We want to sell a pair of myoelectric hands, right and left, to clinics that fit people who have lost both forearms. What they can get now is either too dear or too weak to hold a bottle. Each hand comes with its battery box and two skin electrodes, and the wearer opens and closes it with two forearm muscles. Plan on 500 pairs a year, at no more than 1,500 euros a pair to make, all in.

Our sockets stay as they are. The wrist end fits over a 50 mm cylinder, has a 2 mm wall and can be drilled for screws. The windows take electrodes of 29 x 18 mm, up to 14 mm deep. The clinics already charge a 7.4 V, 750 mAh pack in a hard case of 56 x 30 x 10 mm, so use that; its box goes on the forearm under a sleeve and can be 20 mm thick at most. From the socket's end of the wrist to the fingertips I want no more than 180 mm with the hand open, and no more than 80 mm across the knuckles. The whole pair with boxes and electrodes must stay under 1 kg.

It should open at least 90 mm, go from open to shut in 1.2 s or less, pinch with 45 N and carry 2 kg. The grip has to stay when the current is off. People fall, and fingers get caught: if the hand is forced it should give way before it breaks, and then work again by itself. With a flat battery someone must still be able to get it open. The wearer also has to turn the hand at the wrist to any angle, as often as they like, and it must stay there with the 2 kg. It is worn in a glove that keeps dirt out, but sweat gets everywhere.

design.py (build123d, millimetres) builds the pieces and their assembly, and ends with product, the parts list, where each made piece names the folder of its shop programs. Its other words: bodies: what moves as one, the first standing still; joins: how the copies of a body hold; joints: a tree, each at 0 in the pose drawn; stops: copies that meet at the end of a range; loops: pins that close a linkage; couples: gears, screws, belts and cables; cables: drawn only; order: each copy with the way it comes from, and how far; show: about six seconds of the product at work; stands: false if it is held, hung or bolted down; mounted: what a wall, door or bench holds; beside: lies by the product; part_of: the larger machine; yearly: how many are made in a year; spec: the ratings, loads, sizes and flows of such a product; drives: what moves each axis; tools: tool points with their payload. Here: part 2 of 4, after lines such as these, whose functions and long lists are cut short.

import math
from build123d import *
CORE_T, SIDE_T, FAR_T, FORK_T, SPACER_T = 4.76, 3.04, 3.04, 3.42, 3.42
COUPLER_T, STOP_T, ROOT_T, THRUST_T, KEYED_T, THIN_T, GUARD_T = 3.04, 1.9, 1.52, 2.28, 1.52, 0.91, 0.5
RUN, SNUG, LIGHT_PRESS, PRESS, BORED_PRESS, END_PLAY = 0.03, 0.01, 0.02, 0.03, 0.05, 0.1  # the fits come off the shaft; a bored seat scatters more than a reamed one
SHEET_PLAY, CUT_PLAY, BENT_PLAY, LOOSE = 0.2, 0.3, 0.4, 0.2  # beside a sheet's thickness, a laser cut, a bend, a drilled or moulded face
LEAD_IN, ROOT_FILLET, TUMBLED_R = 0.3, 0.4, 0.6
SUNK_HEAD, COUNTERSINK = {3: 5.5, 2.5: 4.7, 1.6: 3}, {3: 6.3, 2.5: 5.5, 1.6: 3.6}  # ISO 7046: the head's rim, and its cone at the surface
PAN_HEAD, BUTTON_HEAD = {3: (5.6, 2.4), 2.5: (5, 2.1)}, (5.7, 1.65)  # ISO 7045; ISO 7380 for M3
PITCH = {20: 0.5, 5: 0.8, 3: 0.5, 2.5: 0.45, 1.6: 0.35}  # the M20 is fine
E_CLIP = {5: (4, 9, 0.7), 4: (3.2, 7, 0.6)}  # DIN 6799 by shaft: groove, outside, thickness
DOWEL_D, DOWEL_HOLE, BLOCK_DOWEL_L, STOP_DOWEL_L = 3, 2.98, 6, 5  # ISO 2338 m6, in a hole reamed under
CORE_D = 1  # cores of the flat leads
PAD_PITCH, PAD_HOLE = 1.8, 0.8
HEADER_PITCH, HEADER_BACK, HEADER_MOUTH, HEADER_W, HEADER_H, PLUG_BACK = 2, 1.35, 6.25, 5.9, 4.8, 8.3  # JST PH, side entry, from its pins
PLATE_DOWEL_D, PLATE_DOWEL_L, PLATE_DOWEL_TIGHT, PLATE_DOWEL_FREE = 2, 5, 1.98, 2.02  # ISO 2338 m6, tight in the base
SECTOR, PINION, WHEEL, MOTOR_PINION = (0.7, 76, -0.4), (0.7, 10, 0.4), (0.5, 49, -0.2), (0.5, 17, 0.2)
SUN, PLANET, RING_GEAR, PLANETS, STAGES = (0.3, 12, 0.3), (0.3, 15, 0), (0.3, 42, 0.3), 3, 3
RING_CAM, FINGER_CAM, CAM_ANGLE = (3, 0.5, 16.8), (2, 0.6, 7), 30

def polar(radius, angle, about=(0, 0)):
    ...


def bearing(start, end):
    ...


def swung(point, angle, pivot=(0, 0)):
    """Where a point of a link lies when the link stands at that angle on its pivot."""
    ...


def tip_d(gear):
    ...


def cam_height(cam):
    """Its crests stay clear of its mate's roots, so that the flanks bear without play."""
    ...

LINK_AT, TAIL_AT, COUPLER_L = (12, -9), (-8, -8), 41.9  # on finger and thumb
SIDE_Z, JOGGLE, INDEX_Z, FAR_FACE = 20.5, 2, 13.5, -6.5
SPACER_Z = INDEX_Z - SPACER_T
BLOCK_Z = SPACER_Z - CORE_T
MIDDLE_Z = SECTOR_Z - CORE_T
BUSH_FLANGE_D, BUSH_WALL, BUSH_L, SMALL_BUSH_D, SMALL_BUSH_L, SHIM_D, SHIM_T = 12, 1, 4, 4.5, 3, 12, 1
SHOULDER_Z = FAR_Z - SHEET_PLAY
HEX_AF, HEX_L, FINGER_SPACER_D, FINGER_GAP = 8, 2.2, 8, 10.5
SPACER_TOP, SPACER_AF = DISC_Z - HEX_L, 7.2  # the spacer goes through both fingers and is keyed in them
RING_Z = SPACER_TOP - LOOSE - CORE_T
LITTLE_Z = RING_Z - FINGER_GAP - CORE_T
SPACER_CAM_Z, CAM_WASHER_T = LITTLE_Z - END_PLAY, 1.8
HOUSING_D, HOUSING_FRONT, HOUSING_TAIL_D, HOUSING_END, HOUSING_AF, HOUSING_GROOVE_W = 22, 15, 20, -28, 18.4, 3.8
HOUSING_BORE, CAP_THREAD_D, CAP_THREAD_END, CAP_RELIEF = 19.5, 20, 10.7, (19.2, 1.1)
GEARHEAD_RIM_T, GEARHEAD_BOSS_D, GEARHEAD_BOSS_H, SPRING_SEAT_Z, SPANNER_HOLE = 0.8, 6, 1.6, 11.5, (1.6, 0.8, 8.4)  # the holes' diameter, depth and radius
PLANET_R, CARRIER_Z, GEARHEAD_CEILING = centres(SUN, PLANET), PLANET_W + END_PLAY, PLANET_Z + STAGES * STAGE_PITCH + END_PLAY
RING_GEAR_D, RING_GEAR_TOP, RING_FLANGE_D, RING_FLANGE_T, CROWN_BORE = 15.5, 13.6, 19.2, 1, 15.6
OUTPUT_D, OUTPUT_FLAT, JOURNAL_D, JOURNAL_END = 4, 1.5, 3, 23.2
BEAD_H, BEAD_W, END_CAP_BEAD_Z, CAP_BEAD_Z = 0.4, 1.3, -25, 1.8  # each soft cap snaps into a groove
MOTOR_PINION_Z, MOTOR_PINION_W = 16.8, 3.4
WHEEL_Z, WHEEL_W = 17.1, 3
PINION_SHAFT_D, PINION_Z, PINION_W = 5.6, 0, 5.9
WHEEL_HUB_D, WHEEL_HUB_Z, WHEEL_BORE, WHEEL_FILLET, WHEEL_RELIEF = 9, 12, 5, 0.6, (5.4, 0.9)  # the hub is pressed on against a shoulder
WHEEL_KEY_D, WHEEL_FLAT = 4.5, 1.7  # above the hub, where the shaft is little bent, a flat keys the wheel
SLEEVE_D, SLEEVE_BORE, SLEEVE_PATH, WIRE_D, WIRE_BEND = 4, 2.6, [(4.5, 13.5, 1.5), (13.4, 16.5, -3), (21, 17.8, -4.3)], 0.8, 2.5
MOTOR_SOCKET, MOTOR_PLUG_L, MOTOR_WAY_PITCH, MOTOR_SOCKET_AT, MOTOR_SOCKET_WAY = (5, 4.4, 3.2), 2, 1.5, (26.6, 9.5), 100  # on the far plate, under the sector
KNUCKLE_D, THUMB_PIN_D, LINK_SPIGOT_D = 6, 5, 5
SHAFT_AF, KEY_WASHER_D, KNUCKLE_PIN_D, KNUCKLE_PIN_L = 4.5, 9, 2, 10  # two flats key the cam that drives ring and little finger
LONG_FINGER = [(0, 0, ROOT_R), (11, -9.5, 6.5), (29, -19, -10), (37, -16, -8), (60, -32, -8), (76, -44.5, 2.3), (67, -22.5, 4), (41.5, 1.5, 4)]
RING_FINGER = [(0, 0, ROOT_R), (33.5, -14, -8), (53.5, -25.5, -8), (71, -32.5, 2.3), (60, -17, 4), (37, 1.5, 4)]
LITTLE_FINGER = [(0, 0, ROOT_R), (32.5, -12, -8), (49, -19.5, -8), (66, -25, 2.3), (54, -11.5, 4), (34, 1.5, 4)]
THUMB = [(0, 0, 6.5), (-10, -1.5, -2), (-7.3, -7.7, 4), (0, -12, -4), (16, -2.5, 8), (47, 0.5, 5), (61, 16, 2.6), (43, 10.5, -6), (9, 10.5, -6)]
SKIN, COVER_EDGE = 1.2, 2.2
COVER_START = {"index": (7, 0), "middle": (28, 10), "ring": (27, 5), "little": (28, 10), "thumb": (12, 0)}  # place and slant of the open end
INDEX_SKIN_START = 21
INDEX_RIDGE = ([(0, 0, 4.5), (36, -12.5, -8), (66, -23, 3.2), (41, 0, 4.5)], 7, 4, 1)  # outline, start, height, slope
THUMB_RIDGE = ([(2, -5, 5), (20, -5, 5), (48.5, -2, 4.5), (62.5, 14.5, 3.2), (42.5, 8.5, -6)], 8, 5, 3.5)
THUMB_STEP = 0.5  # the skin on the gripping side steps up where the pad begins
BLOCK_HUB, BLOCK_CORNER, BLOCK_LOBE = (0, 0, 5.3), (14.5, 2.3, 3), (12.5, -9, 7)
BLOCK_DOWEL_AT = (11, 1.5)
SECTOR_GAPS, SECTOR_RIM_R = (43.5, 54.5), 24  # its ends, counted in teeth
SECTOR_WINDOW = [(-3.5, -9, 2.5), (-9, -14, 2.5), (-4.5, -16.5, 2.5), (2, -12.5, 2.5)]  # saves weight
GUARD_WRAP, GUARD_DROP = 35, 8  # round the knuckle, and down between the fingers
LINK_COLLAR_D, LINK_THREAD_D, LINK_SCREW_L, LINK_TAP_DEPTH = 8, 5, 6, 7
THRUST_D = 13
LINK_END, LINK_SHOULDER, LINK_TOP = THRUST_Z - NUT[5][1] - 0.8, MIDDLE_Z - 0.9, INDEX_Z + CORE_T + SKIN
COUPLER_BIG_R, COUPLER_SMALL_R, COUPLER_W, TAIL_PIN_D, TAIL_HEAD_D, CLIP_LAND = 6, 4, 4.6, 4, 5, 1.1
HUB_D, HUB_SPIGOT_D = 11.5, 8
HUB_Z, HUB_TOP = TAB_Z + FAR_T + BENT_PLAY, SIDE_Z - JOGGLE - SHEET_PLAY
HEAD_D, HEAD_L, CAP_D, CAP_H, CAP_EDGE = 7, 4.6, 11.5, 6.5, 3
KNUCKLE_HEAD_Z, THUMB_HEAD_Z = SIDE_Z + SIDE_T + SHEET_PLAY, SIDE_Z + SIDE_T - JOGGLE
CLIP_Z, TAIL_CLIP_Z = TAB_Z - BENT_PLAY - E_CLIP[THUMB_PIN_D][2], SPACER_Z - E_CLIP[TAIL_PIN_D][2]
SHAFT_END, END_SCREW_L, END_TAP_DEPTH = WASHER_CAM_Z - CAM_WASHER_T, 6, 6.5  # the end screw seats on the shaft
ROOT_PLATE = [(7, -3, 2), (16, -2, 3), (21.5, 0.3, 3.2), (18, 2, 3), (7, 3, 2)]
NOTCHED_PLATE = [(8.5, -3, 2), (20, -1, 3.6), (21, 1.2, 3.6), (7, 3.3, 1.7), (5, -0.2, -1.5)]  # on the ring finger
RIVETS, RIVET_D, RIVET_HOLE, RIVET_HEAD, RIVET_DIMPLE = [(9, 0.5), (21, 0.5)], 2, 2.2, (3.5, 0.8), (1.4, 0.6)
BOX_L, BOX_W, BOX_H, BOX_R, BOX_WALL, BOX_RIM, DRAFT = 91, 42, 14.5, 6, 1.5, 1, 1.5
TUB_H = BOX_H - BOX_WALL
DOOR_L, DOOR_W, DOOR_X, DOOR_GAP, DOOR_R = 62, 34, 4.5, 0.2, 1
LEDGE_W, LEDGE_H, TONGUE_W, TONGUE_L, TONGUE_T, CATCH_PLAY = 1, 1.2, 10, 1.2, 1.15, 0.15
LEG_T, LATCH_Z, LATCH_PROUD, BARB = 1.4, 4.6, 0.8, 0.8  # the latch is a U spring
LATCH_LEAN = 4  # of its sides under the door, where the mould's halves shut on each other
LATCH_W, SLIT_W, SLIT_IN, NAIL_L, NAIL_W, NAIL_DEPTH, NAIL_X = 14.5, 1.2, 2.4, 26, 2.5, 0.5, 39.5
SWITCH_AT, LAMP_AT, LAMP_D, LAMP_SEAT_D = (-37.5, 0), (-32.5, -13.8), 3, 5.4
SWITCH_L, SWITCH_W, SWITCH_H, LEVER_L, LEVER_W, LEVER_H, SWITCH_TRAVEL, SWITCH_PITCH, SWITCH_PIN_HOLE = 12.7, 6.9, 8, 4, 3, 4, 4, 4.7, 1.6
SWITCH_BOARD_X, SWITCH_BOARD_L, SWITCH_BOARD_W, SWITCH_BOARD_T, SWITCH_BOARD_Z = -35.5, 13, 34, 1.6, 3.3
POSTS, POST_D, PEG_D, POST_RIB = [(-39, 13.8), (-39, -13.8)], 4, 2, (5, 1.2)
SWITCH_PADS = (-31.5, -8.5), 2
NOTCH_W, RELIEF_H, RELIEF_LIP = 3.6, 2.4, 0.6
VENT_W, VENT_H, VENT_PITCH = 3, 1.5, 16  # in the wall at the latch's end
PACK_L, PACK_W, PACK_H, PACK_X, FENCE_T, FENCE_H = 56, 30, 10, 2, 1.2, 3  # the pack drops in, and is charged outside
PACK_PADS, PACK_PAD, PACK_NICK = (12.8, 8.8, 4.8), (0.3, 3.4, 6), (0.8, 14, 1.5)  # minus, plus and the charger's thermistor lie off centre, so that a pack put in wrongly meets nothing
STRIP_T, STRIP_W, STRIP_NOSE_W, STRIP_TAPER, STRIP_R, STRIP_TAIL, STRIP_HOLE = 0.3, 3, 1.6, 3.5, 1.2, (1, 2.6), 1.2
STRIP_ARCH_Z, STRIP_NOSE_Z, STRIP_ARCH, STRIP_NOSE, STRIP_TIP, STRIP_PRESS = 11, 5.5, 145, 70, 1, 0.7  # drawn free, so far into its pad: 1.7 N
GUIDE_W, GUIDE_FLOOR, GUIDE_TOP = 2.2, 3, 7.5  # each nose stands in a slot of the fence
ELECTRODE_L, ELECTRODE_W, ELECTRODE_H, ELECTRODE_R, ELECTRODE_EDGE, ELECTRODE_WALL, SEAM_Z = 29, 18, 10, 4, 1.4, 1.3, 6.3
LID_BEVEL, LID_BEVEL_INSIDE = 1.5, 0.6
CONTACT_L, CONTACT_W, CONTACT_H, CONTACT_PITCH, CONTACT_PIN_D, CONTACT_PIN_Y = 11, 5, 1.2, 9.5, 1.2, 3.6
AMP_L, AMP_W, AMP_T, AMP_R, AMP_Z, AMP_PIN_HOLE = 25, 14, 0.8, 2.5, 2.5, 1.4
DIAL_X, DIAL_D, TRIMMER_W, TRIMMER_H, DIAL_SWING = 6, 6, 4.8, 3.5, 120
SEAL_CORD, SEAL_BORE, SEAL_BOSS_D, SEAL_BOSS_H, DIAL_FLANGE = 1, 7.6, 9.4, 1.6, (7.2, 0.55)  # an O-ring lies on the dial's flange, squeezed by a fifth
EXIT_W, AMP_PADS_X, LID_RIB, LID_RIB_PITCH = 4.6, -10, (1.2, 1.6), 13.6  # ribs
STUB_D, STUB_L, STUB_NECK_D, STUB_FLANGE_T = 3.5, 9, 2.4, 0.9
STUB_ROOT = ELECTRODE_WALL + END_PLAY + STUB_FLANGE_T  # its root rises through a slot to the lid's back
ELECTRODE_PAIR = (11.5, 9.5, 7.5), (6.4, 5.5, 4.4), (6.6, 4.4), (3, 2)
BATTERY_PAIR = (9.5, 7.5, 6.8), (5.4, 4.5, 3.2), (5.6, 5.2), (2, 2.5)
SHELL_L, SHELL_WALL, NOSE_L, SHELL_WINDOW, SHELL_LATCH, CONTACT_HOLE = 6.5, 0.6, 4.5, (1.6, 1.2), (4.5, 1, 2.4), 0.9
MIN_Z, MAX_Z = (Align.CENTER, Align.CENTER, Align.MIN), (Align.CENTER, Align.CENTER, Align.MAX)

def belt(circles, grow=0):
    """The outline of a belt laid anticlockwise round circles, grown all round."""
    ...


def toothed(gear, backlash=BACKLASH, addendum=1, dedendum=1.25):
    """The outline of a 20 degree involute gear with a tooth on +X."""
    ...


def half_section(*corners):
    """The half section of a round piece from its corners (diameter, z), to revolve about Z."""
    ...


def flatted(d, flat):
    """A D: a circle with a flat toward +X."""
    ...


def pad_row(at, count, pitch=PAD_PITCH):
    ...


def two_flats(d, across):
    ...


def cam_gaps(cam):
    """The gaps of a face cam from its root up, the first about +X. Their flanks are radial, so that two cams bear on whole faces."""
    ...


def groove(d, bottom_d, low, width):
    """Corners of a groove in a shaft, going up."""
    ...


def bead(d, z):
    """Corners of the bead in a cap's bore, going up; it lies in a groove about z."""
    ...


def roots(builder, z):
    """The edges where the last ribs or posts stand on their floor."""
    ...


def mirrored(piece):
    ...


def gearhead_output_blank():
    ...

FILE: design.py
def make_gearhead_output():  # the last carrier
    with BuildPart() as carrier:
        add(gearhead_output_blank())
        with PolarLocations(PLANET_R, PLANETS):
            Cylinder(PLATE_DOWEL_TIGHT / 2, GEARHEAD_CEILING, align=MIN_Z, mode=Mode.SUBTRACT)
        with Locations((OUTPUT_FLAT - RUN / 2 + OUTPUT_D / 2, 0, MOTOR_PINION_Z)):
            Box(OUTPUT_D, OUTPUT_D, JOURNAL_END, align=MIN_Z, mode=Mode.SUBTRACT)
    return carrier.part


def make_gearhead_cap():  # screwed home on its rim, it seats the spring, guides the ring gear and bears the output
    with BuildPart() as cap:
        (relief_d, relief_w), (hole_d, hole_depth, hole_r) = CAP_RELIEF, SPANNER_HOLE
        rim, boss, room = HOUSING_FRONT + GEARHEAD_RIM_T, HOUSING_FRONT + GEARHEAD_BOSS_H, RING_GEAR_D + LOOSE
        revolve(half_section((OUTPUT_D, boss), (GEARHEAD_BOSS_D, boss), (GEARHEAD_BOSS_D, rim), (HOUSING_D, rim), (HOUSING_D, HOUSING_FRONT),
                             *groove(CAP_THREAD_D, relief_d, HOUSING_FRONT - relief_w, relief_w)[2::-1], (CAP_THREAD_D, SPRING_SEAT_Z + LEAD_IN), (CAP_THREAD_D - 2 * LEAD_IN, SPRING_SEAT_Z),
                             (room + 2 * LEAD_IN, SPRING_SEAT_Z), (room, SPRING_SEAT_Z + LEAD_IN), (room, GEARHEAD_CEILING), (OUTPUT_D + 2 * LEAD_IN, GEARHEAD_CEILING),
                             (OUTPUT_D, GEARHEAD_CEILING + LEAD_IN)), Axis.Z)
        with Locations((0, 0, rim)), PolarLocations(hole_r, 2, 90):  # for a pin spanner
            Hole(hole_d / 2, hole_depth)
    return cap.part


def make_motor_pinion():
    with BuildPart() as pinion:
        extrude(toothed(MOTOR_PINION), MOTOR_PINION_W)
        extrude(flatted(OUTPUT_D, OUTPUT_FLAT), MOTOR_PINION_W, mode=Mode.SUBTRACT)
    return pinion.part


def gear_wheel_blank():
    with BuildPart() as blank:
        top, (relief_d, relief_w) = WHEEL_Z + WHEEL_W, WHEEL_RELIEF
        revolve(half_section((WHEEL_BORE + 2 * END_PLAY, WHEEL_HUB_Z), (WHEEL_HUB_D, WHEEL_HUB_Z), (WHEEL_HUB_D, WHEEL_Z - WHEEL_FILLET), (WHEEL_HUB_D + 2 * WHEEL_FILLET, WHEEL_Z),
                             (tip_d(WHEEL), WHEEL_Z), (tip_d(WHEEL), top), (0, top), (0, WHEEL_Z), *groove(WHEEL_BORE, relief_d, WHEEL_Z - relief_w, relief_w)[2::-1],
                             (WHEEL_BORE, WHEEL_HUB_Z + LEAD_IN)), Axis.Z)
    return blank.part


def make_gear_wheel():
    with BuildPart() as wheel:
        add(gear_wheel_blank())
        extrude(toothed(WHEEL), SIDE_Z, mode=Mode.INTERSECT)
        extrude(flatted(WHEEL_KEY_D + END_PLAY, WHEEL_FLAT + END_PLAY / 2), SIDE_Z, mode=Mode.SUBTRACT)
    return wheel.part


def pinion_shaft_blank():
    with BuildPart() as blank:
        journal, seat, tail, low, high = JOURNAL_D - RUN, WHEEL_BORE + LIGHT_PRESS, FAR_FACE - SMALL_BUSH_L + 0.2, FAR_FACE + SHEET_PLAY, SIDE_Z - SHEET_PLAY
        revolve(half_section((0, tail), (journal - 2 * LEAD_IN, tail), (journal, tail + LEAD_IN), (journal, low), (PINION_SHAFT_D, low), (PINION_SHAFT_D, WHEEL_HUB_Z), (seat, WHEEL_HUB_Z),
                             (seat, WHEEL_Z - 2 * LEAD_IN), (WHEEL_KEY_D, WHEEL_Z - LEAD_IN), (WHEEL_KEY_D, high - LEAD_IN), (WHEEL_KEY_D - LEAD_IN, high), (journal, high),
                             (journal, JOURNAL_END - LEAD_IN), (journal - 2 * LEAD_IN, JOURNAL_END), (0, JOURNAL_END)), Axis.Z)
        with Locations((0, 0, PINION_Z)):
            Cylinder(tip_d(PINION) / 2, PINION_W, align=MIN_Z)
    return blank.part


def make_pinion_shaft():
    with BuildPart() as shaft:
        add(pinion_shaft_blank())
        with BuildSketch(Plane.XY.offset(PINION_Z)):  # tooth gaps
            Circle(tip_d(PINION))
            add(toothed(PINION), mode=Mode.SUBTRACT)
        extrude(amount=PINION_W, mode=Mode.SUBTRACT)
        with Locations((WHEEL_FLAT + WHEEL_BORE / 2, 0, WHEEL_Z - LEAD_IN)):  # keys the wheel
            Box(WHEEL_BORE, WHEEL_BORE, JOURNAL_END, align=MIN_Z, mode=Mode.SUBTRACT)
    return shaft.part


def make_wire_sleeve():
    arc = Edge.make_three_point_arc(*SLEEVE_PATH)
    with BuildPart() as sleeve:
        with BuildSketch(Plane.XZ), Locations((arc.radius, 0)):
            Circle(SLEEVE_D / 2)
            Circle(SLEEVE_BORE / 2, mode=Mode.SUBTRACT)
        revolve(axis=Axis.Z, revolution_arc=math.degrees(arc.length / arc.radius))
    return sleeve.part


def make_motor_socket():  # X from its wires to its mouth
    with BuildPart() as socket:
        length, width, height = MOTOR_SOCKET
        Box(length, width, height, align=(Align.MIN, Align.CENTER, Align.CENTER))
        with BuildSketch(Plane.YZ.offset(length)):
            add(keyed_nose(width, height))
        extrude(amount=-MOTOR_PLUG_L - 1 - LOOSE, mode=Mode.SUBTRACT)
    return socket.part


def make_motor_plug():
    with BuildPart() as plug:
        length, width, height = MOTOR_SOCKET
        with Locations((length, 0, 0)):
            Box(MOTOR_PLUG_L, width, height - CUT_PLAY, align=(Align.MIN, Align.CENTER, Align.CENTER))
        with BuildSketch(Plane.YZ.offset(length)):
            add(keyed_nose(width, height, -PRESS))
        extrude(amount=-MOTOR_PLUG_L - 1)
    return plug.part


# ---- Digits
def flat_piece(outline, holes, thickness, edge=0):
    """A plate about its middle plane, with round holes (at, diameter) and its outline's edges rounded."""
    with BuildPart() as plate:
        extrude(outline, thickness / 2, both=True)
        if edge:
            fillet(plate.edges().filter_by(Plane.XY), edge)
        for at, d in holes:
            with Locations(at):
                Hole(d / 2)
    return plate.part


def make_index_core():
    return flat_piece(belt(LONG_FINGER), [((0, 0), KNUCKLE_D), (LINK_AT, LINK_SPIGOT_D)], CORE_T, TUMBLED_R)


def make_middle_core():
    return flat_piece(belt(LONG_FINGER), [((0, 0), KNUCKLE_D), (LINK_AT, KNUCKLE_D)], CORE_T, TUMBLED_R)


def follower_core(outline):
    with BuildPart() as core:
        add(flat_piece(belt(outline), [(at, RIVET_HOLE) for at in RIVETS], CORE_T, TUMBLED_R))
        extrude(two_flats(FINGER_SPACER_D, SPACER_AF), CORE_T, both=True, mode=Mode.SUBTRACT)
    return core.part


def make_ring_core():
    return follower_core(RING_FINGER)


def make_little_core():
    return follower_core(LITTLE_FINGER)


def make_thumb_core():
    with BuildPart() as core:
        add(flat_piece(belt(THUMB), [((0, 0), HUB_SPIGOT_D)], CORE_T, TUMBLED_R))
        with Locations((*TAIL_AT, CORE_T / 2)):  # sunk on both faces, so that it serves either hand
            CounterSinkHole(TAIL_PIN_D / 2, TAIL_HEAD_D / 2, counter_sink_angle=90)
        with Locations(Pos(*TAIL_AT, -CORE_T / 2) * Rot(180, 0, 0)):
            CounterSinkHole(TAIL_PIN_D / 2, TAIL_HEAD_D / 2, counter_sink_angle=90)
    return core.part


def digit_cover(outline, open_end, ridge=None):
    """The soft skin over a core, from its open end to the tip; a ridge on its thumb side sinks toward the tip."""
    start, slant = open_end
    with BuildPart() as cover:
        extrude(belt(outline, SKIN), CORE_T / 2 + SKIN, both=True)
        fillet(cover.edges().filter_by(Plane.XY), COVER_EDGE)
        split(bisect_by=Plane((start, 0, 0), z_dir=(*polar(1, slant), 0)))
        if ridge:
            circles, ridge_start, height, slope = ridge
            with BuildPart():
                top = Plane((0, 0, CORE_T / 2 + SKIN + height), x_dir=Vector(1, 0, 0).rotate(Axis.Y, slope), z_dir=Vector(0, 0, 1).rotate(Axis.Y, slope))
                pad = extrude(top * belt(circles), -height - SKIN)
                fillet(pad.faces().sort_by(Axis((0, 0, 0), top.z_dir))[-1].edges(), min(r for _, _, r in circles if r > 0) - 0.2)
                split(bisect_by=Plane.YZ.offset(ridge_start))
        add(flat_piece(belt(outline), [], CORE_T, TUMBLED_R), mode=Mode.SUBTRACT)
    return cover.part


def make_index_cover_left():
    with BuildPart() as cover:
        add(digit_cover(LONG_FINGER, COVER_START["index"], INDEX_RIDGE))
        with Locations((0, 0, END_PLAY - CORE_T / 2)):  # open toward the knuckle block
            Box(2 * INDEX_SKIN_START, 2 * INDEX_SKIN_START, CORE_T, align=MAX_Z, mode=Mode.SUBTRACT)
        with Locations(LINK_AT):  # the link pin passes through
            Cylinder((LINK_SPIGOT_D + LOOSE) / 2, 2 * CORE_T, align=MIN_Z, mode=Mode.SUBTRACT)
    return cover.part


def make_index_cover_right():
    return mirrored(make_index_cover_left())


def make_middle_cover():
    return digit_cover(LONG_FINGER, COVER_START["middle"])


def make_ring_cover():
    return digit_cover(RING_FINGER, COVER_START["ring"])


def make_little_cover():
    return digit_cover(LITTLE_FINGER, COVER_START["little"])


def make_thumb_cover_left():
    with BuildPart() as cover:
        add(digit_cover(THUMB, COVER_START["thumb"], THUMB_RIDGE))
        x, y, hollow = THUMB[-2]
        with Locations((x, y + hollow + SKIN - THUMB_STEP)):
            Box(x, SKIN, 2 * CORE_T, align=(Align.MAX, Align.MIN, Align.CENTER), mode=Mode.SUBTRACT)
    return cover.part


def make_thumb_cover_right():
    return mirrored(make_thumb_cover_left())


def make_knuckle_block():
    with BuildPart() as block:
        add(flat_piece(belt([BLOCK_HUB, BLOCK_LOBE, BLOCK_CORNER]), [((0, 0), KNUCKLE_D), (LINK_AT, KNUCKLE_D), (BLOCK_DOWEL_AT, DOWEL_HOLE)], CORE_T))
        Cylinder(KNUCKLE_PIN_D / 2, 4 * KNUCKLE_D, rotation=(90, 0, 0), mode=Mode.SUBTRACT)
    return block.part


def make_knuckle_spacer():  # leaves the coupler its room
    return flat_piece(belt([BLOCK_HUB, BLOCK_CORNER]), [((0, 0), KNUCKLE_D + CUT_PLAY), (BLOCK_DOWEL_AT, DOWEL_D + LOOSE)], SPACER_T)


def sector_blank():
    first, last = (gap * 360 / SECTOR[1] for gap in SECTOR_GAPS)
    corner = lambda radius, angle, aside, r: (*swung((radius, aside), angle), r)
    with BuildSketch() as blank:
        add(belt([BLOCK_HUB, corner(SECTOR_RIM_R, first, -2, -2), corner(2 * SECTOR_RIM_R, first, 2, 2), corner(2 * SECTOR_RIM_R, last, -2, 2), corner(SECTOR_RIM_R, last, 2, -2),
                  BLOCK_LOBE, BLOCK_CORNER]))
        Circle(tip_d(SECTOR) / 2, mode=Mode.INTERSECT)
        with Locations((0, 0), LINK_AT):
            Circle(KNUCKLE_D / 2, mode=Mode.SUBTRACT)
        add(belt(SECTOR_WINDOW), mode=Mode.SUBTRACT)
    return blank.sketch


def make_sector():
    with BuildPart() as sector:
        extrude(sector_blank(), CORE_T / 2, both=True)
        extrude(toothed(SECTOR), CORE_T, both=True, mode=Mode.INTERSECT)
    return sector.part


def make_thrust_washer():  # meets the stop's horn over its whole thickness
    return flat_ring(THRUST_D, KNUCKLE_D + END_PLAY, THRUST_T)


def make_key_washer():  # seats the disc springs on the shoulder of the shaft's flats
    with BuildPart() as washer:
        with BuildSketch():
            Circle(KEY_WASHER_D / 2)
            add(two_flats(KNUCKLE_D + LOOSE, SHAFT_AF + LOOSE), mode=Mode.SUBTRACT)
        extrude(amount=THIN_T)
    return washer.part


def make_cam_washer():  # keyed on the shaft, it drives the finger spacer and brings it back in line
    with BuildPart() as washer:
        with BuildSketch():
            Circle(KEY_WASHER_D / 2)
            add(two_flats(KNUCKLE_D, SHAFT_AF), mode=Mode.SUBTRACT)
        extrude(amount=CAM_WASHER_T + cam_height(FINGER_CAM))
        with Locations((0, 0, CAM_WASHER_T)):
            add(cam_gaps(FINGER_CAM), mode=Mode.SUBTRACT)
    return washer.part


def make_coupler():
    with BuildSketch() as outline:
        Circle(COUPLER_BIG_R)
        Rectangle(COUPLER_L, COUPLER_W, align=(Align.MIN, Align.CENTER))
        with Locations((COUPLER_L, 0)):
            Circle(COUPLER_SMALL_R)
        fillet(outline.vertices().filter_by(lambda corner: abs(abs(corner.Y) - COUPLER_W / 2) < 0.01), 3)
    return flat_piece(outline.sketch, [((0, 0), LINK_COLLAR_D), ((COUPLER_L, 0), TAIL_PIN_D)], COUPLER_T)


def make_root_plate():  # stiffens the finger's root sideways
    return flat_piece(belt(ROOT_PLATE), [(at, RIVET_HOLE) for at in RIVETS], ROOT_T, ROOT_FILLET)


def make_notched_plate():
    return flat_piece(belt(NOTCHED_PLATE), [(at, RIVET_HOLE) for at in RIVETS], ROOT_T, ROOT_FILLET)


GUARD_W = INDEX_Z - MIDDLE_Z - CORE_T - 2 * END_PLAY
GUARD_FACE = bearing(BLOCK_LOBE, BLOCK_CORNER) - math.degrees(math.acos((BLOCK_LOBE[2] - BLOCK_CORNER[2]) / math.dist(BLOCK_LOBE[:2], BLOCK_CORNER[:2])))


def make_gear_guard():
    (*hub, hub_r), (*corner, corner_r) = BLOCK_HUB, BLOCK_CORNER
    with BuildPart() as guard:
        with BuildSketch():
            with BuildLine():
                ends = []
                for skin in (0, GUARD_T):
                    knuckle = CenterArc(hub, hub_r + skin, 90, GUARD_WRAP)
                    bend = CenterArc(corner, corner_r + skin, GUARD_FACE, 90 - GUARD_FACE)
                    Line(knuckle @ 0, bend @ 1)
                    drop = PolarLine(bend @ 0, GUARD_DROP, GUARD_FACE - 90)
                    ends.append((knuckle @ 1, drop @ 1))
                for inner, outer in zip(*ends):
                    Line(inner, outer)
            make_face()
        extrude(amount=GUARD_W / 2, both=True)
    return guard.part


def pin_head(z):
    """Corners of the head that a pivot cap snaps on."""
    return (HEAD_D, z), *groove(HEAD_D, HEAD_D - 2 * BEAD_H, z + CAP_BEAD_Z - BEAD_W / 2, BEAD_W), (HEAD_D, z + HEAD_L - LEAD_IN), (HEAD_D - 2 * LEAD_IN, z + HEAD_L), (0, z + HEAD_L)


def clip_end(d, clip_z):
    """Corners of a pin's end with the groove for its clip, going up."""
    shank, (bottom_d, _, thick), end = d - RUN, E_CLIP[d], clip_z - CLIP_LAND
    return (0, end), (shank - 2 * LEAD_IN, end), (shank, end + LEAD_IN), *groove(shank, bottom_d, clip_z, thick + END_PLAY)


def knuckle_shaft_blank():
    with BuildPart() as blank:
        main = KNUCKLE_D - RUN
        revolve(half_section((0, SHAFT_END), (main - 2 * LEAD_IN, SHAFT_END), (main, SHAFT_END + LEAD_IN), (main, KNUCKLE_HEAD_Z), *pin_head(KNUCKLE_HEAD_Z)), Axis.Z)
    return blank.part


def make_knuckle_shaft():
    with BuildPart() as shaft:
        add(knuckle_shaft_blank())
        with BuildSketch(Plane.XY.offset(SHOULDER_Z)):
            Circle(KNUCKLE_D)
            Rectangle(2 * KNUCKLE_D, SHAFT_AF - RUN, mode=Mode.SUBTRACT)
        extrude(amount=SHAFT_END - SHOULDER_Z, mode=Mode.SUBTRACT)
        with Locations((0, 0, BLOCK_Z + CORE_T / 2)):
            Cylinder(KNUCKLE_PIN_D / 2, 2 * KNUCKLE_D, rotation=(90, 0, 0), mode=Mode.SUBTRACT)
        with Locations((0, 0, SHAFT_END)):
            Cylinder(3 / 2, END_TAP_DEPTH, align=MIN_Z, mode=Mode.SUBTRACT)
            Cylinder((3 - PITCH[3]) / 2, END_TAP_DEPTH + 2 * PITCH[3], align=MIN_Z, mode=Mode.SUBTRACT)
    return shaft.part


def make_link_pin():
    with BuildPart() as pin:
        body, collar, spigot, top = KNUCKLE_D - RUN, LINK_COLLAR_D - RUN, LINK_SPIGOT_D + PRESS, LINK_TOP
        revolve(half_section((0, LINK_END), (LINK_THREAD_D - 1, LINK_END), (LINK_THREAD_D, LINK_END + 0.5), (LINK_THREAD_D, LINK_SHOULDER), (body, LINK_SHOULDER + 0.5), (body, SPACER_Z),
                             (collar - 2 * LEAD_IN, SPACER_Z), (collar, SPACER_Z + LEAD_IN), (collar, INDEX_Z), (spigot, INDEX_Z), (spigot, top - LEAD_IN), (spigot - 2 * LEAD_IN, top), (0, top)), Axis.Z)
        with Locations((0, 0, top)):
            Cylinder(3 / 2, LINK_TAP_DEPTH, align=MAX_Z, mode=Mode.SUBTRACT)
            Cylinder((3 - PITCH[3]) / 2, LINK_TAP_DEPTH + 2 * PITCH[3], align=MAX_Z, mode=Mode.SUBTRACT)
    return pin.part


def make_tail_pin():
    with BuildPart() as pin:
        journal, seat, top = TAIL_PIN_D - RUN, TAIL_PIN_D - SNUG, INDEX_Z + CORE_T
        revolve(half_section(*clip_end(TAIL_PIN_D, TAIL_CLIP_Z), (journal, INDEX_Z), (seat, INDEX_Z + LEAD_IN), (seat, top - (TAIL_HEAD_D - seat) / 2), (TAIL_HEAD_D, top), (0, top)), Axis.Z)
    return pin.part


def make_thumb_hub():
    with BuildPart() as hub:
        spigot = HUB_SPIGOT_D + LIGHT_PRESS  # the steel core gives little, and a tighter seat would close the bore on its pin
        revolve(half_section((THUMB_PIN_D, HUB_Z), (HUB_D - 2 * LEAD_IN, HUB_Z), (HUB_D, HUB_Z + LEAD_IN), (HUB_D, INDEX_Z), (spigot, INDEX_Z), (spigot, HUB_TOP - LEAD_IN),
                             (spigot - 2 * LEAD_IN, HUB_TOP), (THUMB_PIN_D, HUB_TOP)), Axis.Z)
    return hub.part


def make_thumb_pin():
    with BuildPart() as pin:
        revolve(half_section(*clip_end(THUMB_PIN_D, CLIP_Z), (THUMB_PIN_D - RUN, THUMB_HEAD_Z), *pin_head(THUMB_HEAD_Z)), Axis.Z)
    return pin.part


def make_pivot_cap():
    with BuildPart() as cap:
        with BuildSketch():
            Circle(CAP_D / 2)
        extrude(amount=CAP_H, taper=DRAFT)
        fillet(cap.edges().sort_by(Axis.Z)[-1], CAP_EDGE)
        revolve(half_section((0, 0), (HEAD_D + 2 * LEAD_IN, 0), (HEAD_D, LEAD_IN), *bead(HEAD_D, CAP_BEAD_Z - END_PLAY), (HEAD_D, HEAD_L - END_PLAY), (0, HEAD_L - END_PLAY)), Axis.Z, mode=Mode.SUBTRACT)
    return cap.part


def make_hex_spacer():
    with BuildPart() as spacer:
        with BuildSketch():
            RegularPolygon(HEX_AF / 2, 6, major_radius=False)
            add(two_flats(KNUCKLE_D, SHAFT_AF), mode=Mode.SUBTRACT)
        extrude(amount=HEX_L)
    return spacer.part


def finger_spacer_blank():
    with BuildPart() as blank:
        seat, crest = FINGER_SPACER_D + LIGHT_PRESS, SPACER_CAM_Z - cam_height(FINGER_CAM)
        revolve(half_section((KNUCKLE_D, crest), (seat - LOOSE, crest), (seat, crest + LEAD_IN), (seat, SPACER_TOP - LEAD_IN), (seat - LOOSE, SPACER_TOP), (KNUCKLE_D, SPACER_TOP)), Axis.Z)
    return blank.part


def make_finger_spacer():  # ties ring and little finger together, and turns on the knuckle shaft when they give way
    with BuildPart() as spacer:
        add(finger_spacer_blank())
        for z, length in ((RING_Z, 2 * CORE_T), (LITTLE_Z + CORE_T, -2 * CORE_T)):  # each finger is pressed on up to the shoulder of two flats
            with BuildSketch(Plane.XY.offset(z)):
                Circle(FINGER_SPACER_D)
                Rectangle(2 * FINGER_SPACER_D, SPACER_AF, mode=Mode.SUBTRACT)
            extrude(amount=length, mode=Mode.SUBTRACT)
        with Locations(Pos(0, 0, SPACER_CAM_Z) * Rot(0, 0, 90) * Rot(180, 0, 0)):
            add(cam_gaps(FINGER_CAM), mode=Mode.SUBTRACT)
    return spacer.part


# ---- Battery box
def tub_body(wall=0):
    """The tub's outside, or with a wall the room inside it."""
    with BuildPart() as body:
        with BuildSketch(Plane.XY.offset(TUB_H)):
            RectangleRounded(BOX_L - 2 * (BOX_RIM + wall), BOX_W - 2 * (BOX_RIM + wall), BOX_R - BOX_RIM - wall)
        extrude(amount=wall - TUB_H, taper=DRAFT)
        fillet(body.edges().group_by(Axis.Z)[0], 2 - wall)
    return body.part

def make_battery_tub():
    with BuildPart() as tub:
        add(tub_body())
        add(tub_body(BOX_WALL), mode=Mode.SUBTRACT)
        with BuildSketch(Plane.XY.offset(BOX_WALL)):  # fence round the pack
            with Locations((PACK_X - LOOSE, 0)):
                RectangleRounded(PACK_L + 2 * (LOOSE + FENCE_T), PACK_W + 2 * (LOOSE + FENCE_T), FENCE_T + 0.5)
                RectangleRounded(PACK_L + 2 * LOOSE, PACK_W + 2 * LOOSE, 0.5, mode=Mode.SUBTRACT)
        extrude(amount=FENCE_H - LOOSE)
        fillet(roots(tub, BOX_WALL), ROOT_FILLET)
        fence_x, pitch = PACK_X - PACK_L / 2 - 2 * LOOSE - FENCE_T / 2, PACK_PADS[0] - PACK_PADS[1]
        with Locations(*[(fence_x, y, GUIDE_FLOOR) for y in PACK_PADS[:2]]):  # two slots between three teeth guide the contacts
            Box(2 * FENCE_T, GUIDE_W, FENCE_H, align=MIN_Z, mode=Mode.SUBTRACT)
        with BuildSketch(Plane.XY.offset(BOX_WALL + FENCE_H - LOOSE)), Locations((fence_x, PACK_PADS[1] + pitch / 2)), GridLocations(0, pitch, 1, 3):
            Rectangle(FENCE_T, pitch - GUIDE_W)
        extrude(amount=GUIDE_TOP - BOX_WALL - FENCE_H + LOOSE, taper=DRAFT)
        with Locations(*[(x, y, BOX_WALL) for x, y in POSTS]):  # seats and pegs of the board
            Cylinder(POST_D / 2, SWITCH_BOARD_Z - BOX_WALL, align=MIN_Z)
            fillet(roots(tub, BOX_WALL), ROOT_FILLET)
            Cone(PEG_D / 2, PEG_D / 2 - 0.06, SWITCH_BOARD_Z - BOX_WALL + SWITCH_BOARD_T - END_PLAY, align=MIN_Z)
        with Locations((-BOX_L / 2, SWITCH_PADS[0][1], TUB_H)):  # the lead's notch
            Box(4 * BOX_WALL + 2 * BOX_RIM, NOTCH_W, RELIEF_H, align=MAX_Z, mode=Mode.SUBTRACT)
        with Locations((BOX_L / 2, 0, TUB_H)), GridLocations(0, VENT_PITCH, 1, 2):
            Box(4 * BOX_WALL + 2 * BOX_RIM, VENT_W, VENT_H, align=MAX_Z, mode=Mode.SUBTRACT)
    return tub.part


WINDOW_L, WINDOW_W = DOOR_L + 2 * DOOR_GAP, DOOR_W + 2 * DOOR_GAP


def lamp_seat():  # for the dome of a 5 mm lamp
    with BuildPart() as seat, Locations((*LAMP_AT, TUB_H)):
        Cone(LAMP_SEAT_D / 2, LAMP_D / 2, (LAMP_SEAT_D - LAMP_D) / 2, align=MIN_Z)
    return seat.part


def make_battery_face():
    with BuildPart() as face:
        under = Plane.XY.offset(TUB_H)
        with BuildSketch(under):
            RectangleRounded(BOX_L, BOX_W, BOX_R)
        extrude(amount=BOX_WALL)
        fillet(face.edges().group_by(Axis.Z)[-1], 0.6)
        with BuildSketch(under):
            with Locations((DOOR_X, 0)):
                RectangleRounded(WINDOW_L, WINDOW_W, DOOR_R + DOOR_GAP)
            with Locations(SWITCH_AT):
                Rectangle(LEVER_W + 1, LEVER_L + SWITCH_TRAVEL + 1)
            with Locations(LAMP_AT):
                Circle(LAMP_D / 2)
        extrude(amount=BOX_WALL, mode=Mode.SUBTRACT)
        add(lamp_seat(), mode=Mode.SUBTRACT)
        with Locations((NAIL_X, 0, BOX_H)):  # groove for a fingernail
            Box(NAIL_W, NAIL_L, NAIL_DEPTH, align=MAX_Z, mode=Mode.SUBTRACT)
        with BuildSketch(under), Locations((DOOR_X, 0)):  # ledges under the door, which also centre the face in the tub
            Rectangle(DOOR_L - 2 * DOOR_R, BOX_W - 2 * (BOX_RIM + BOX_WALL) - 2 * END_PLAY)
            Rectangle(DOOR_L, WINDOW_W - 2 * LEDGE_W, mode=Mode.SUBTRACT)
        extrude(amount=-LEDGE_H)
        with BuildSketch(under), Locations(*POSTS):  # ribs that hold the board down
            Rectangle(*POST_RIB)
        extrude(amount=SWITCH_BOARD_Z + SWITCH_BOARD_T + END_PLAY - TUB_H, taper=0.6)
        fillet(roots(face, TUB_H), ROOT_FILLET)
    return face.part


def door_section(*corners):
    """A section along the door from its corners (x from the latch's end, z)."""
    with BuildSketch(Plane.XZ) as section:
        Polygon(*[(DOOR_L / 2 + x, z) for x, z in corners], align=None)
    return section.sketch


SLIT_NEAR, SLIT_FAR, CATCH_Z, LEG_DRAFT = -SLIT_IN - SLIT_W / 2, SLIT_W / 2 - SLIT_IN, TUB_H - CATCH_PLAY, 0.12
LATCH_SLIT = [(SLIT_NEAR, BOX_H), (SLIT_NEAR + LEG_DRAFT, LATCH_Z + LEG_T), (SLIT_FAR - LEG_DRAFT, LATCH_Z + LEG_T), (SLIT_FAR, BOX_H + LATCH_PROUD)]


def latch_room():
    """The room between the latch's sides: upright in the door, and narrowing under it."""
    side = [(LATCH_W / 2, BOX_H + LATCH_PROUD), (LATCH_W / 2, TUB_H), (LATCH_W / 2 - (TUB_H - LATCH_Z) * math.tan(math.radians(LATCH_LEAN)), LATCH_Z)]
    with BuildPart() as room:
        with BuildSketch(Plane.YZ):
            Polygon(*[(-y, z) for y, z in side], *side[::-1], align=None)
        extrude(amount=DOOR_L)
    return room.part


def make_battery_door():
    with BuildPart() as door:
        with BuildSketch(Plane.XY.offset(TUB_H)):
            RectangleRounded(DOOR_L, DOOR_W, DOOR_R)
            with Locations((DOOR_L / 2 + SLIT_NEAR, 0)):  # frees the latch
                Rectangle(DOOR_L, LATCH_W + 2 * BARB, align=(Align.MIN, Align.CENTER), mode=Mode.SUBTRACT)
        extrude(amount=BOX_WALL)
        with BuildPart() as latch:
            extrude(door_section(*LATCH_SLIT, (-LEG_DRAFT, BOX_H + LATCH_PROUD), (0, CATCH_Z), (BARB, CATCH_Z), (BARB, CATCH_Z - 0.4), (SLIT_FAR + LEG_T, CATCH_Z - 2.5),
                                 (SLIT_FAR + LEG_T - LEG_DRAFT, LATCH_Z), (SLIT_NEAR - LEG_T + LEG_DRAFT, LATCH_Z), (SLIT_NEAR - LEG_T, BOX_H)), LATCH_W / 2, both=True)
            fillet(roots(latch, LATCH_Z + LEG_T).filter_by(Axis.Y), ROOT_FILLET)
            add(latch_room(), mode=Mode.INTERSECT)
        extrude(door_section(*[(x - DOOR_L, z) for x, z in ((0, TUB_H), (0, CATCH_Z), (-TONGUE_L, CATCH_Z), (-TONGUE_L, CATCH_Z - TONGUE_T), (TONGUE_T, CATCH_Z - TONGUE_T), (TONGUE_T + 0.3, TUB_H))]),
                TONGUE_W / 2, both=True)  # hooks under the face
        with Locations((0, 0, TUB_H)), GridLocations(0, PACK_W / 2, 1, 2):  # ribs that keep the pack down
            Box(PACK_L - 2 * TONGUE_W, FENCE_T, TUB_H - BOX_WALL - PACK_H - CUT_PLAY, align=MAX_Z)
        fillet(roots(door, TUB_H), ROOT_FILLET)
    return door.part


def make_battery_pack():  # its hard case also keeps out a door that is put on the wrong way round
    with BuildPart() as pack:
        Box(PACK_L, PACK_W, PACK_H, align=MIN_Z)
        chamfer(pack.edges(), 0.5)
        with Locations(*[(-PACK_L / 2, y, PACK_H / 2) for y in PACK_PADS]):
            Box(*PACK_PAD, align=(Align.MIN, Align.CENTER, Align.CENTER), mode=Mode.SUBTRACT)
        with Locations((PACK_L / 2, 0, 3 * PACK_H / 4)):  # a fingernail lifts it here
            Box(*PACK_NICK, align=(Align.MAX, Align.CENTER, Align.CENTER), mode=Mode.SUBTRACT)
    return pack.part


STRIP_FOOT = SWITCH_BOARD_Z + SWITCH_BOARD_T
STRIP_LEG = (STRIP_ARCH_Z - STRIP_NOSE_Z) / math.sin(math.radians(STRIP_ARCH - 90))
STRIP_NOSE_AT = (PACK_X - PACK_L / 2 + PACK_PAD[0] + STRIP_PRESS - STRIP_R - STRIP_T, STRIP_NOSE_Z)
STRIP_ARCH_AT = polar(-STRIP_LEG, 90 - STRIP_ARCH, STRIP_NOSE_AT)
STRIP_X = STRIP_ARCH_AT[0] - STRIP_R - STRIP_T / 2
STRIP_HOLES = [(STRIP_X, y) for y in PACK_PADS[:2]]


def make_battery_contact():  # rises from the board, arches over and slopes down to the pack, which pushes it back as it drops in
    with BuildPart() as contact:
        with BuildSketch(Plane.XZ):
            with BuildLine():
                ends = []
                for r in (STRIP_R, STRIP_R + STRIP_T):
                    arch, nose = CenterArc(STRIP_ARCH_AT, r, 180, -STRIP_ARCH), CenterArc(STRIP_NOSE_AT, r, 180 - STRIP_ARCH, -STRIP_NOSE)
                    Line(arch @ 1, nose @ 0)
                    ends.append((Line(arch @ 0, (STRIP_ARCH_AT[0] - r, STRIP_FOOT)) @ 1, PolarLine(nose @ 1, STRIP_TIP, 90 - STRIP_ARCH - STRIP_NOSE) @ 1))
                for inner, outer in zip(*ends):
                    Line(inner, outer)
            make_face()
        extrude(amount=STRIP_W / 2, both=True)
        with BuildSketch(Plane.YZ):  # it narrows to its nose, which keeps 0.4 from the pad's rim with all plays taken up
            top = STRIP_ARCH_Z + (STRIP_R + STRIP_T / 2) * math.sin(math.radians(STRIP_ARCH))
            waist = top - STRIP_TAPER * math.sin(math.radians(STRIP_ARCH - 90))
            Polygon((STRIP_W / 2, top), (STRIP_NOSE_W / 2, waist), (STRIP_NOSE_W / 2, 0), (STRIP_W, 0), (STRIP_W, top), align=None)
            mirror(about=Plane.YZ)
        extrude(amount=STRIP_ARCH_AT[0], mode=Mode.SUBTRACT)
        with Locations((STRIP_X, 0, STRIP_FOOT)):  # solder tail
            Box(STRIP_T, *STRIP_TAIL, align=MAX_Z)
    return contact.part


def make_switch_board():
    with BuildPart() as board:
        with BuildSketch():
            with Locations((SWITCH_BOARD_X, 0)):
                RectangleRounded(SWITCH_BOARD_L, SWITCH_BOARD_W, 2.5)
            with Locations(*POSTS):
                Circle((PEG_D + LOOSE) / 2, mode=Mode.SUBTRACT)
            with Locations(SWITCH_AT), GridLocations(0, SWITCH_PITCH, 1, 3):
                Circle(SWITCH_PIN_HOLE / 2, mode=Mode.SUBTRACT)
            with Locations(*STRIP_HOLES):
                Circle(STRIP_HOLE / 2, mode=Mode.SUBTRACT)
            with Locations(*pad_row(*SWITCH_PADS)):
                Circle(PAD_HOLE / 2, mode=Mode.SUBTRACT)
        extrude(amount=SWITCH_BOARD_T)
    return board.part


def make_switch_body():
    with BuildPart() as body:
        Box(SWITCH_L - 0.4, SWITCH_W - 0.4, SWITCH_H, align=MIN_Z)
        with Locations((0, 0, SWITCH_H)):
            Box(SWITCH_L, SWITCH_W, SWITCH_H - 0.8, align=MAX_Z)  # steel frame
            Box(LEVER_L + SWITCH_TRAVEL + 0.2, LEVER_W + 0.2, 1, align=MAX_Z, mode=Mode.SUBTRACT)
        with GridLocations(SWITCH_PITCH, 0, 3, 1):
            Box(1.2, 0.4, 3.2, align=MAX_Z)
    return body.part


def make_switch_lever():
    with BuildPart() as lever:
        with Locations((-SWITCH_TRAVEL / 2, 0, SWITCH_H - 0.95)):
            Box(LEVER_L, LEVER_W, LEVER_H + 0.95, align=MIN_Z)
    return lever.part


# ---- Electrode
CONTACTS = [(k * CONTACT_PITCH, 0) for k in (-1, 0, 1)]


def electrode_half(end_z, wall=0):
    """The outside of the half from the seam to end_z, or with a wall the room inside it."""
    depth = end_z - SEAM_Z
    with BuildPart() as body:
        with BuildSketch(Plane.XY.offset(SEAM_Z)):
            RectangleRounded(ELECTRODE_L - 2 * wall, ELECTRODE_W - 2 * wall, ELECTRODE_R - wall)
        extrude(amount=depth - math.copysign(wall, depth), taper=DRAFT)
        if depth > 0:
            chamfer(body.edges().group_by(Axis.Z)[-1], LID_BEVEL_INSIDE if wall else LID_BEVEL)
        else:
            fillet(body.edges().group_by(Axis.Z)[0], max(ELECTRODE_EDGE - wall, 0.4))
    return body.part


def electrode_shell(end_z):
    with BuildPart() as shell:
        add(electrode_half(end_z))
        add(electrode_half(end_z, ELECTRODE_WALL), mode=Mode.SUBTRACT)
        with Locations((0, 0, SEAM_Z)):  # seats of the stubs
            Cylinder(STUB_NECK_D / 2, 2 * ELECTRODE_L, rotation=(0, 90, 0), mode=Mode.SUBTRACT)
    return shell.part


def make_electrode_case():
    with BuildPart() as case:
        add(electrode_shell(0))
        with Locations(*CONTACTS), GridLocations(0, 2 * CONTACT_PIN_Y, 1, 2):
            Cylinder((CONTACT_PIN_D + LOOSE) / 2, ELECTRODE_WALL, align=MIN_Z, mode=Mode.SUBTRACT)
        with Locations((0, 0, ELECTRODE_WALL)), GridLocations(CONTACT_PITCH, 0, 2, 1):  # ribs under the board
            Box(1, AMP_W - 2, AMP_Z - ELECTRODE_WALL, align=MIN_Z)
        fillet(roots(case, ELECTRODE_WALL), ROOT_FILLET)
    return case.part


def make_electrode_lid():
    with BuildPart() as lid:
        add(electrode_shell(ELECTRODE_H))
        with BuildSketch(Plane.XY.offset(ELECTRODE_H)):
            with Locations((DIAL_X, 0)):
                Circle((DIAL_D + 2 * LOOSE) / 2)
            with Locations((AMP_PADS_X, 0)):
                RectangleRounded(RELIEF_H, EXIT_W, 0.4)
        extrude(amount=-ELECTRODE_WALL, mode=Mode.SUBTRACT)
        with BuildSketch(Plane.XY.offset(SEAM_Z)), GridLocations(ELECTRODE_L, 0, 2, 1):  # slots for the stubs' roots
            Rectangle(2 * STUB_ROOT, STUB_NECK_D)
        extrude(amount=ELECTRODE_H - SEAM_Z, taper=0.6, mode=Mode.SUBTRACT)
        ceiling = Plane.XY.offset(ELECTRODE_H - ELECTRODE_WALL)
        with BuildSketch(ceiling), Locations((DIAL_X, 0)):  # seat of the dial's seal
            Circle(SEAL_BOSS_D / 2)
            Circle(SEAL_BORE / 2, mode=Mode.SUBTRACT)
        boss = extrude(amount=-SEAL_BOSS_H)
        chamfer(boss.edges().filter_by(GeomType.CIRCLE).group_by(Axis.Z)[0].sort_by(SortBy.RADIUS)[0], LEAD_IN)
        with BuildSketch(ceiling), GridLocations(0, LID_RIB_PITCH, 1, 2):  # centre the lid in the case and hold the board down
            Rectangle(*LID_RIB)
        extrude(amount=AMP_Z + AMP_T + END_PLAY - ceiling.origin.Z, taper=0.6)
        with Locations((0, 0, SEAM_Z)), GridLocations(0, ELECTRODE_W - 2 * ELECTRODE_WALL, 1, 2):
            Box(LID_RIB[0] - LOOSE, 1, ceiling.origin.Z - SEAM_Z, align=MIN_Z)
    return lid.part


def make_skin_contact():
    with BuildPart() as contact:
        with BuildSketch():
            SlotOverall(CONTACT_L, CONTACT_W, rotation=90)
        extrude(amount=-CONTACT_H)
        fillet(contact.edges().group_by(Axis.Z)[0], CONTACT_H - 0.2)
        for y, length in ((CONTACT_PIN_Y, AMP_Z + AMP_T + 0.4), (-CONTACT_PIN_Y, ELECTRODE_WALL)):  # a solder pin and a peg
            with Locations((0, y)):
                Cylinder((CONTACT_PIN_D - 2 * RUN) / 2, length, align=MIN_Z)
    return contact.part


def make_suspension_stub():
    with BuildPart() as stub:
        inside = -ELECTRODE_WALL - END_PLAY
        revolve(half_section((0, STUB_L), (STUB_D - 1, STUB_L), (STUB_D - 0.2, STUB_L - 0.4), (STUB_D, 0), (STUB_NECK_D, 0), (STUB_NECK_D, inside), (STUB_D, inside),
                             (STUB_D, -STUB_ROOT), (0, -STUB_ROOT)), Axis.Z)
        back = SEAM_Z - ELECTRODE_H
        with BuildSketch(Plane.XZ):
            Polygon((0, -END_PLAY), (back + LID_BEVEL, -END_PLAY), (back, -END_PLAY - LID_BEVEL), (back, END_PLAY - STUB_ROOT), (0, END_PLAY - STUB_ROOT), align=None)
        extrude(amount=(STUB_NECK_D - END_PLAY) / 2, both=True)
    return stub.part


def make_electrode_board():
    with BuildPart() as board:
        with BuildSketch():
            RectangleRounded(AMP_L, AMP_W, AMP_R)
            with Locations(*[(x, CONTACT_PIN_Y) for x, _ in CONTACTS]):
                Circle(AMP_PIN_HOLE / 2, mode=Mode.SUBTRACT)
            with Locations(*pad_row((AMP_PADS_X, 0), 3)):
                Circle(PAD_HOLE / 2, mode=Mode.SUBTRACT)
        extrude(amount=AMP_T)
    return board.part


def make_trimmer_body():
    with BuildPart() as body:
        Box(TRIMMER_W, TRIMMER_W, TRIMMER_H, align=MIN_Z)
        with Locations((0, 0, TRIMMER_H)):
            Hole(1.55, 2)
    return body.part


def make_gain_dial():
    with BuildPart() as dial:
        (flange_d, flange_t), foot, top = DIAL_FLANGE, TRIMMER_H + END_PLAY, ELECTRODE_H - AMP_Z - AMP_T - END_PLAY
        revolve(half_section((0, TRIMMER_H - 2), (3, TRIMMER_H - 2), (3, foot), (flange_d, foot), (flange_d, foot + flange_t), (DIAL_D, foot + flange_t), (DIAL_D, top - 0.2), (DIAL_D - 0.4, top), (0, top)), Axis.Z)
        with Locations((0, 0, top)):
            Box(0.7, DIAL_D - 1.5, 1, align=MAX_Z, mode=Mode.SUBTRACT)
    return dial.part


# ---- In-line connectors
def keyed_nose(width, height, play=0):
    """The section inside a shell, keyed by two cut corners."""
    with BuildSketch() as nose:
        Rectangle(width - 2 * SHELL_WALL - play, height - 2 * SHELL_WALL - play)
        chamfer(nose.vertices().group_by(Axis.Y)[-1], 0.7)
    return nose.sketch


def connector_half(pair, plug):
    (grip_l, grip_w, grip_h), (boot_d, boot_l, boot_bore), shell, (contacts, pitch) = pair
    with BuildPart() as half:
        with BuildSketch(Plane.YZ):
            RectangleRounded(grip_w, grip_h, grip_h / 2 - 0.5)
        extrude(amount=-grip_l)
        chamfer(half.faces().filter_by(Axis.X).edges(), 0.6)
        with Locations(Plane.YZ.offset(-grip_l)):  # boot
            Cone(boot_d / 2 - 0.4, boot_d / 2, boot_l, align=MAX_Z)
            Cylinder(boot_bore / 2, boot_l, align=MAX_Z, mode=Mode.SUBTRACT)
        with BuildSketch(Plane.YZ):
            Rectangle(*shell)
        extrude(amount=SHELL_L)
        with BuildSketch(Plane.YZ.offset(SHELL_L)):
            add(keyed_nose(*shell, END_PLAY * plug))
        extrude(amount=NOSE_L if plug else -NOSE_L - LOOSE, mode=Mode.ADD if plug else Mode.SUBTRACT)
        with Locations((SHELL_L / 2, 0, shell[1] / 2)):  # window of the contacts' lances
            Box(*SHELL_WINDOW, SHELL_WALL, align=MAX_Z, mode=Mode.SUBTRACT)
        if plug:
            with Locations(Plane.YZ.offset(SHELL_L + NOSE_L)), GridLocations(pitch, 0, contacts, 1):  # mouths of the contacts
                Box(CONTACT_HOLE, CONTACT_HOLE, NOSE_L, align=MAX_Z, mode=Mode.SUBTRACT)
        else:
            with Locations((SHELL_L, shell[0] / 2, 0)):  # rib over the catch
                Box(*SHELL_LATCH, align=(Align.MAX, Align.MIN, Align.CENTER))
    return half.part


def make_electrode_plug():
    return connector_half(ELECTRODE_PAIR, True)


def make_electrode_socket():
    return connector_half(ELECTRODE_PAIR, False)


def make_battery_plug():
    return connector_half(BATTERY_PAIR, True)


def make_battery_socket():
    return connector_half(BATTERY_PAIR, False)


# ---- Standard parts
def flat_ring(outside, bore, thickness):
    with BuildPart() as ring:
        with BuildSketch():
            Circle(outside / 2)
            Circle(bore / 2, mode=Mode.SUBTRACT)
        extrude(amount=thickness)
    return ring.part


def cross_recess(d, top):
    with BuildPart() as recess:
        with Locations((0, 0, top)):
            with PolarLocations(0, 2, angular_range=180):
                Box(1.1 * d, 0.22 * d, 0.5 * d, align=MAX_Z)
            Cone(0.15 * d, 0.52 * d, 0.5 * d, align=MAX_Z, mode=Mode.INTERSECT)
    return recess.part


def make_pan_screw(d, length):
    head, high = PAN_HEAD[d]
    with BuildPart() as screw:
        Cylinder(head / 2, high, align=MIN_Z)
        fillet(screw.edges().sort_by(Axis.Z)[-1], 0.6 * high)
        Cylinder(d / 2, length, align=MAX_Z)
        chamfer(screw.edges().sort_by(Axis.Z)[0], 0.12 * d)
        add(cross_recess(d, high), mode=Mode.SUBTRACT)
    return screw.part


def make_button_screw(length):
    head, high = BUTTON_HEAD
    with BuildPart() as screw:
        Cylinder(head / 2, high, align=MIN_Z)
        fillet(screw.edges().sort_by(Axis.Z)[-1], 0.85 * high)
        Cylinder(3 / 2, length, align=MAX_Z)
        chamfer(screw.edges().sort_by(Axis.Z)[0], 0.36)
        with BuildSketch(Plane.XY.offset(high)):
            RegularPolygon(1, 6, major_radius=False)
        extrude(amount=-1.1, mode=Mode.SUBTRACT)
    return screw.part


def make_sunk_screw(d, length):
    with BuildPart() as screw:
        head, cone = SUNK_HEAD[d], COUNTERSINK[d]
        revolve(half_section((0, 0), (head, 0), (head, (head - cone) / 2), (d, (d - cone) / 2), (d, 0.12 * d - length), (0.76 * d, -length), (0, -length)), Axis.Z)
        add(cross_recess(d, 0), mode=Mode.SUBTRACT)
    return screw.part


def make_nut(d, across, high):
    with BuildPart() as nut:
        with BuildSketch():
            RegularPolygon(across / 2, 6, major_radius=False)
            Circle(d / 2, mode=Mode.SUBTRACT)
        extrude(amount=high)
        Cone(0.48 * across + 1.73 * high, 0.48 * across, high, align=MIN_Z, mode=Mode.INTERSECT)
    return nut.part


def make_dowel(d, length):
    with BuildPart() as dowel:
        Cylinder(d / 2, length, align=MIN_Z)
        chamfer(dowel.edges().filter_by(GeomType.CIRCLE), d / 10)
    return dowel.part


def make_rivet():  # its hollow end is rolled over the root plate
    (head, high), (hollow, deep), grip = RIVET_HEAD, RIVET_DIMPLE, CORE_T + ROOT_T
    with BuildPart() as rivet:
        with BuildSketch(Plane.XZ):
            with BuildLine():
                Polyline((head / 2, 0), (RIVET_D / 2, 0), (RIVET_D / 2, -grip), (head / 2, -grip))
                TangentArc((0, -grip - high), (head / 2, -grip), tangent=(1, 0))
                Polyline((0, -grip - high), (0, -deep), (hollow / 2, 0))
                ThreePointArc((hollow / 2, 0), ((hollow + head) / 4, (head - hollow) / 4), (head / 2, 0))
            make_face()
        revolve(axis=Axis.Z)
    return rivet.part


def make_dial_seal():
    with BuildPart() as ring:
        Torus((DIAL_D + SEAL_CORD) / 2, SEAL_CORD / 2)
    return ring.part


def make_e_clip(shaft):
    bore, outside, thick = E_CLIP[shaft]
    with BuildPart() as clip:
        with BuildSketch():
            Circle(outside / 2)
            Circle(bore / 2, mode=Mode.SUBTRACT)
            Rectangle(outside, 0.84 * bore, align=(Align.MIN, Align.CENTER), mode=Mode.SUBTRACT)
        extrude(amount=thick)
    return clip.part


def make_flanged_bush():
    with BuildPart() as bush:
        outside, end = KNUCKLE_D + 2 * BUSH_WALL, BUSH_WALL - BUSH_L
        revolve(half_section((KNUCKLE_D, end), (outside - 0.44, end), (outside, end + 0.6), (outside, 0), (BUSH_FLANGE_D, 0), (BUSH_FLANGE_D, BUSH_WALL), (KNUCKLE_D, BUSH_WALL)), Axis.Z)
        fillet(bush.edges().filter_by(GeomType.CIRCLE).group_by(Axis.Z)[-1].sort_by(SortBy.RADIUS)[0], 0.9 * BUSH_WALL)
    return bush.part


def make_plain_bush(bore, outside, length):
    with BuildPart() as bush:
        Cylinder(outside / 2, length, align=MIN_Z)
        chamfer(bush.edges().filter_by(GeomType.CIRCLE), 0.5, 0.18, reference=bush.faces().filter_by(GeomType.CYLINDER)[0])
        Hole(bore / 2)
    return bush.part


def make_disc_spring(outside, bore, thick, cone):  # pressed to its working height
    with BuildPart() as disc:
        revolve(half_section((outside, cone), (outside, cone + thick), (bore, thick), (bore, 0)), Axis.Z)
    return disc.part


def make_lead_relief(width, wall, cores):
    """Grips its lead, and sits in the wall by its neck, along Z."""
    with BuildPart() as relief:
        with BuildSketch(Plane.XY.offset(-RELIEF_LIP)):
            RectangleRounded(RELIEF_H, width + 2 * RELIEF_LIP, 0.4)
        extrude(amount=wall + 2 * RELIEF_LIP)
        with BuildSketch():
            Rectangle(2 * RELIEF_H, 2 * width)
            RectangleRounded(RELIEF_H, width, 0.4, mode=Mode.SUBTRACT)
        extrude(amount=wall, mode=Mode.SUBTRACT)
        Box(CORE_D + END_PLAY, cores * (CORE_D + END_PLAY), 4 * wall, mode=Mode.SUBTRACT)
    return relief.part


def make_board_header():
    with BuildPart() as header:
        with Locations((-HEADER_BACK, 0, 0)):
            Box(HEADER_BACK + HEADER_MOUTH, HEADER_W, HEADER_H, align=(Align.MIN, Align.CENTER, Align.MIN))
        with Locations((HEADER_BACK, 0, HEADER_H / 2)):
            Box(HEADER_MOUTH, HEADER_W - 1.1, HEADER_H - 1, align=(Align.MIN, Align.CENTER, Align.CENTER), mode=Mode.SUBTRACT)
        with GridLocations(0, HEADER_PITCH, 1, 2):
            Box(0.5, 0.5, 2.8, align=MAX_Z)
    return header.part


def make_board_plug():
    with BuildPart() as plug:
        with Locations((HEADER_MOUTH, 0, HEADER_H / 2)):
            Box(HEADER_MOUTH - HEADER_BACK - END_PLAY, HEADER_W - 1.1 + PRESS, HEADER_H - 1, align=(Align.MAX, Align.CENTER, Align.CENTER))
            Box(PLUG_BACK - HEADER_MOUTH, HEADER_W - END_PLAY, HEADER_H - CUT_PLAY, align=(Align.MIN, Align.CENTER, Align.CENTER))
    return plug.part


def make_spring_pin(d, length):
    wall = d / 5
    with BuildPart() as pin:
        with Locations((0, 0, -length / 2)):
            Cylinder(d / 2, length)
            chamfer(pin.edges().filter_by(GeomType.CIRCLE), 0.05 + wall, wall / 2)
            Cylinder(d / 2 - wall, length, mode=Mode.SUBTRACT)
        with Locations((0, -d / 2, -length / 2)):
            Box(0.12 * d, d, length, mode=Mode.SUBTRACT)
    return pin.part


# ---- Placing
def lying(x, y, z, heading, pitch=0, roll=0):
    return Pos(x, y, z) * Rot(0, 0, heading) * Rot(0, pitch, 0) * Rot(roll, 0, 0)


def point(place, *xyz):
    return [round(v, 4) for v in (place * Pos(*xyz)).position]


def way(place, *xyz):
    return [round(v, 6) for v in (place * Pos(*xyz)).position - place.position]
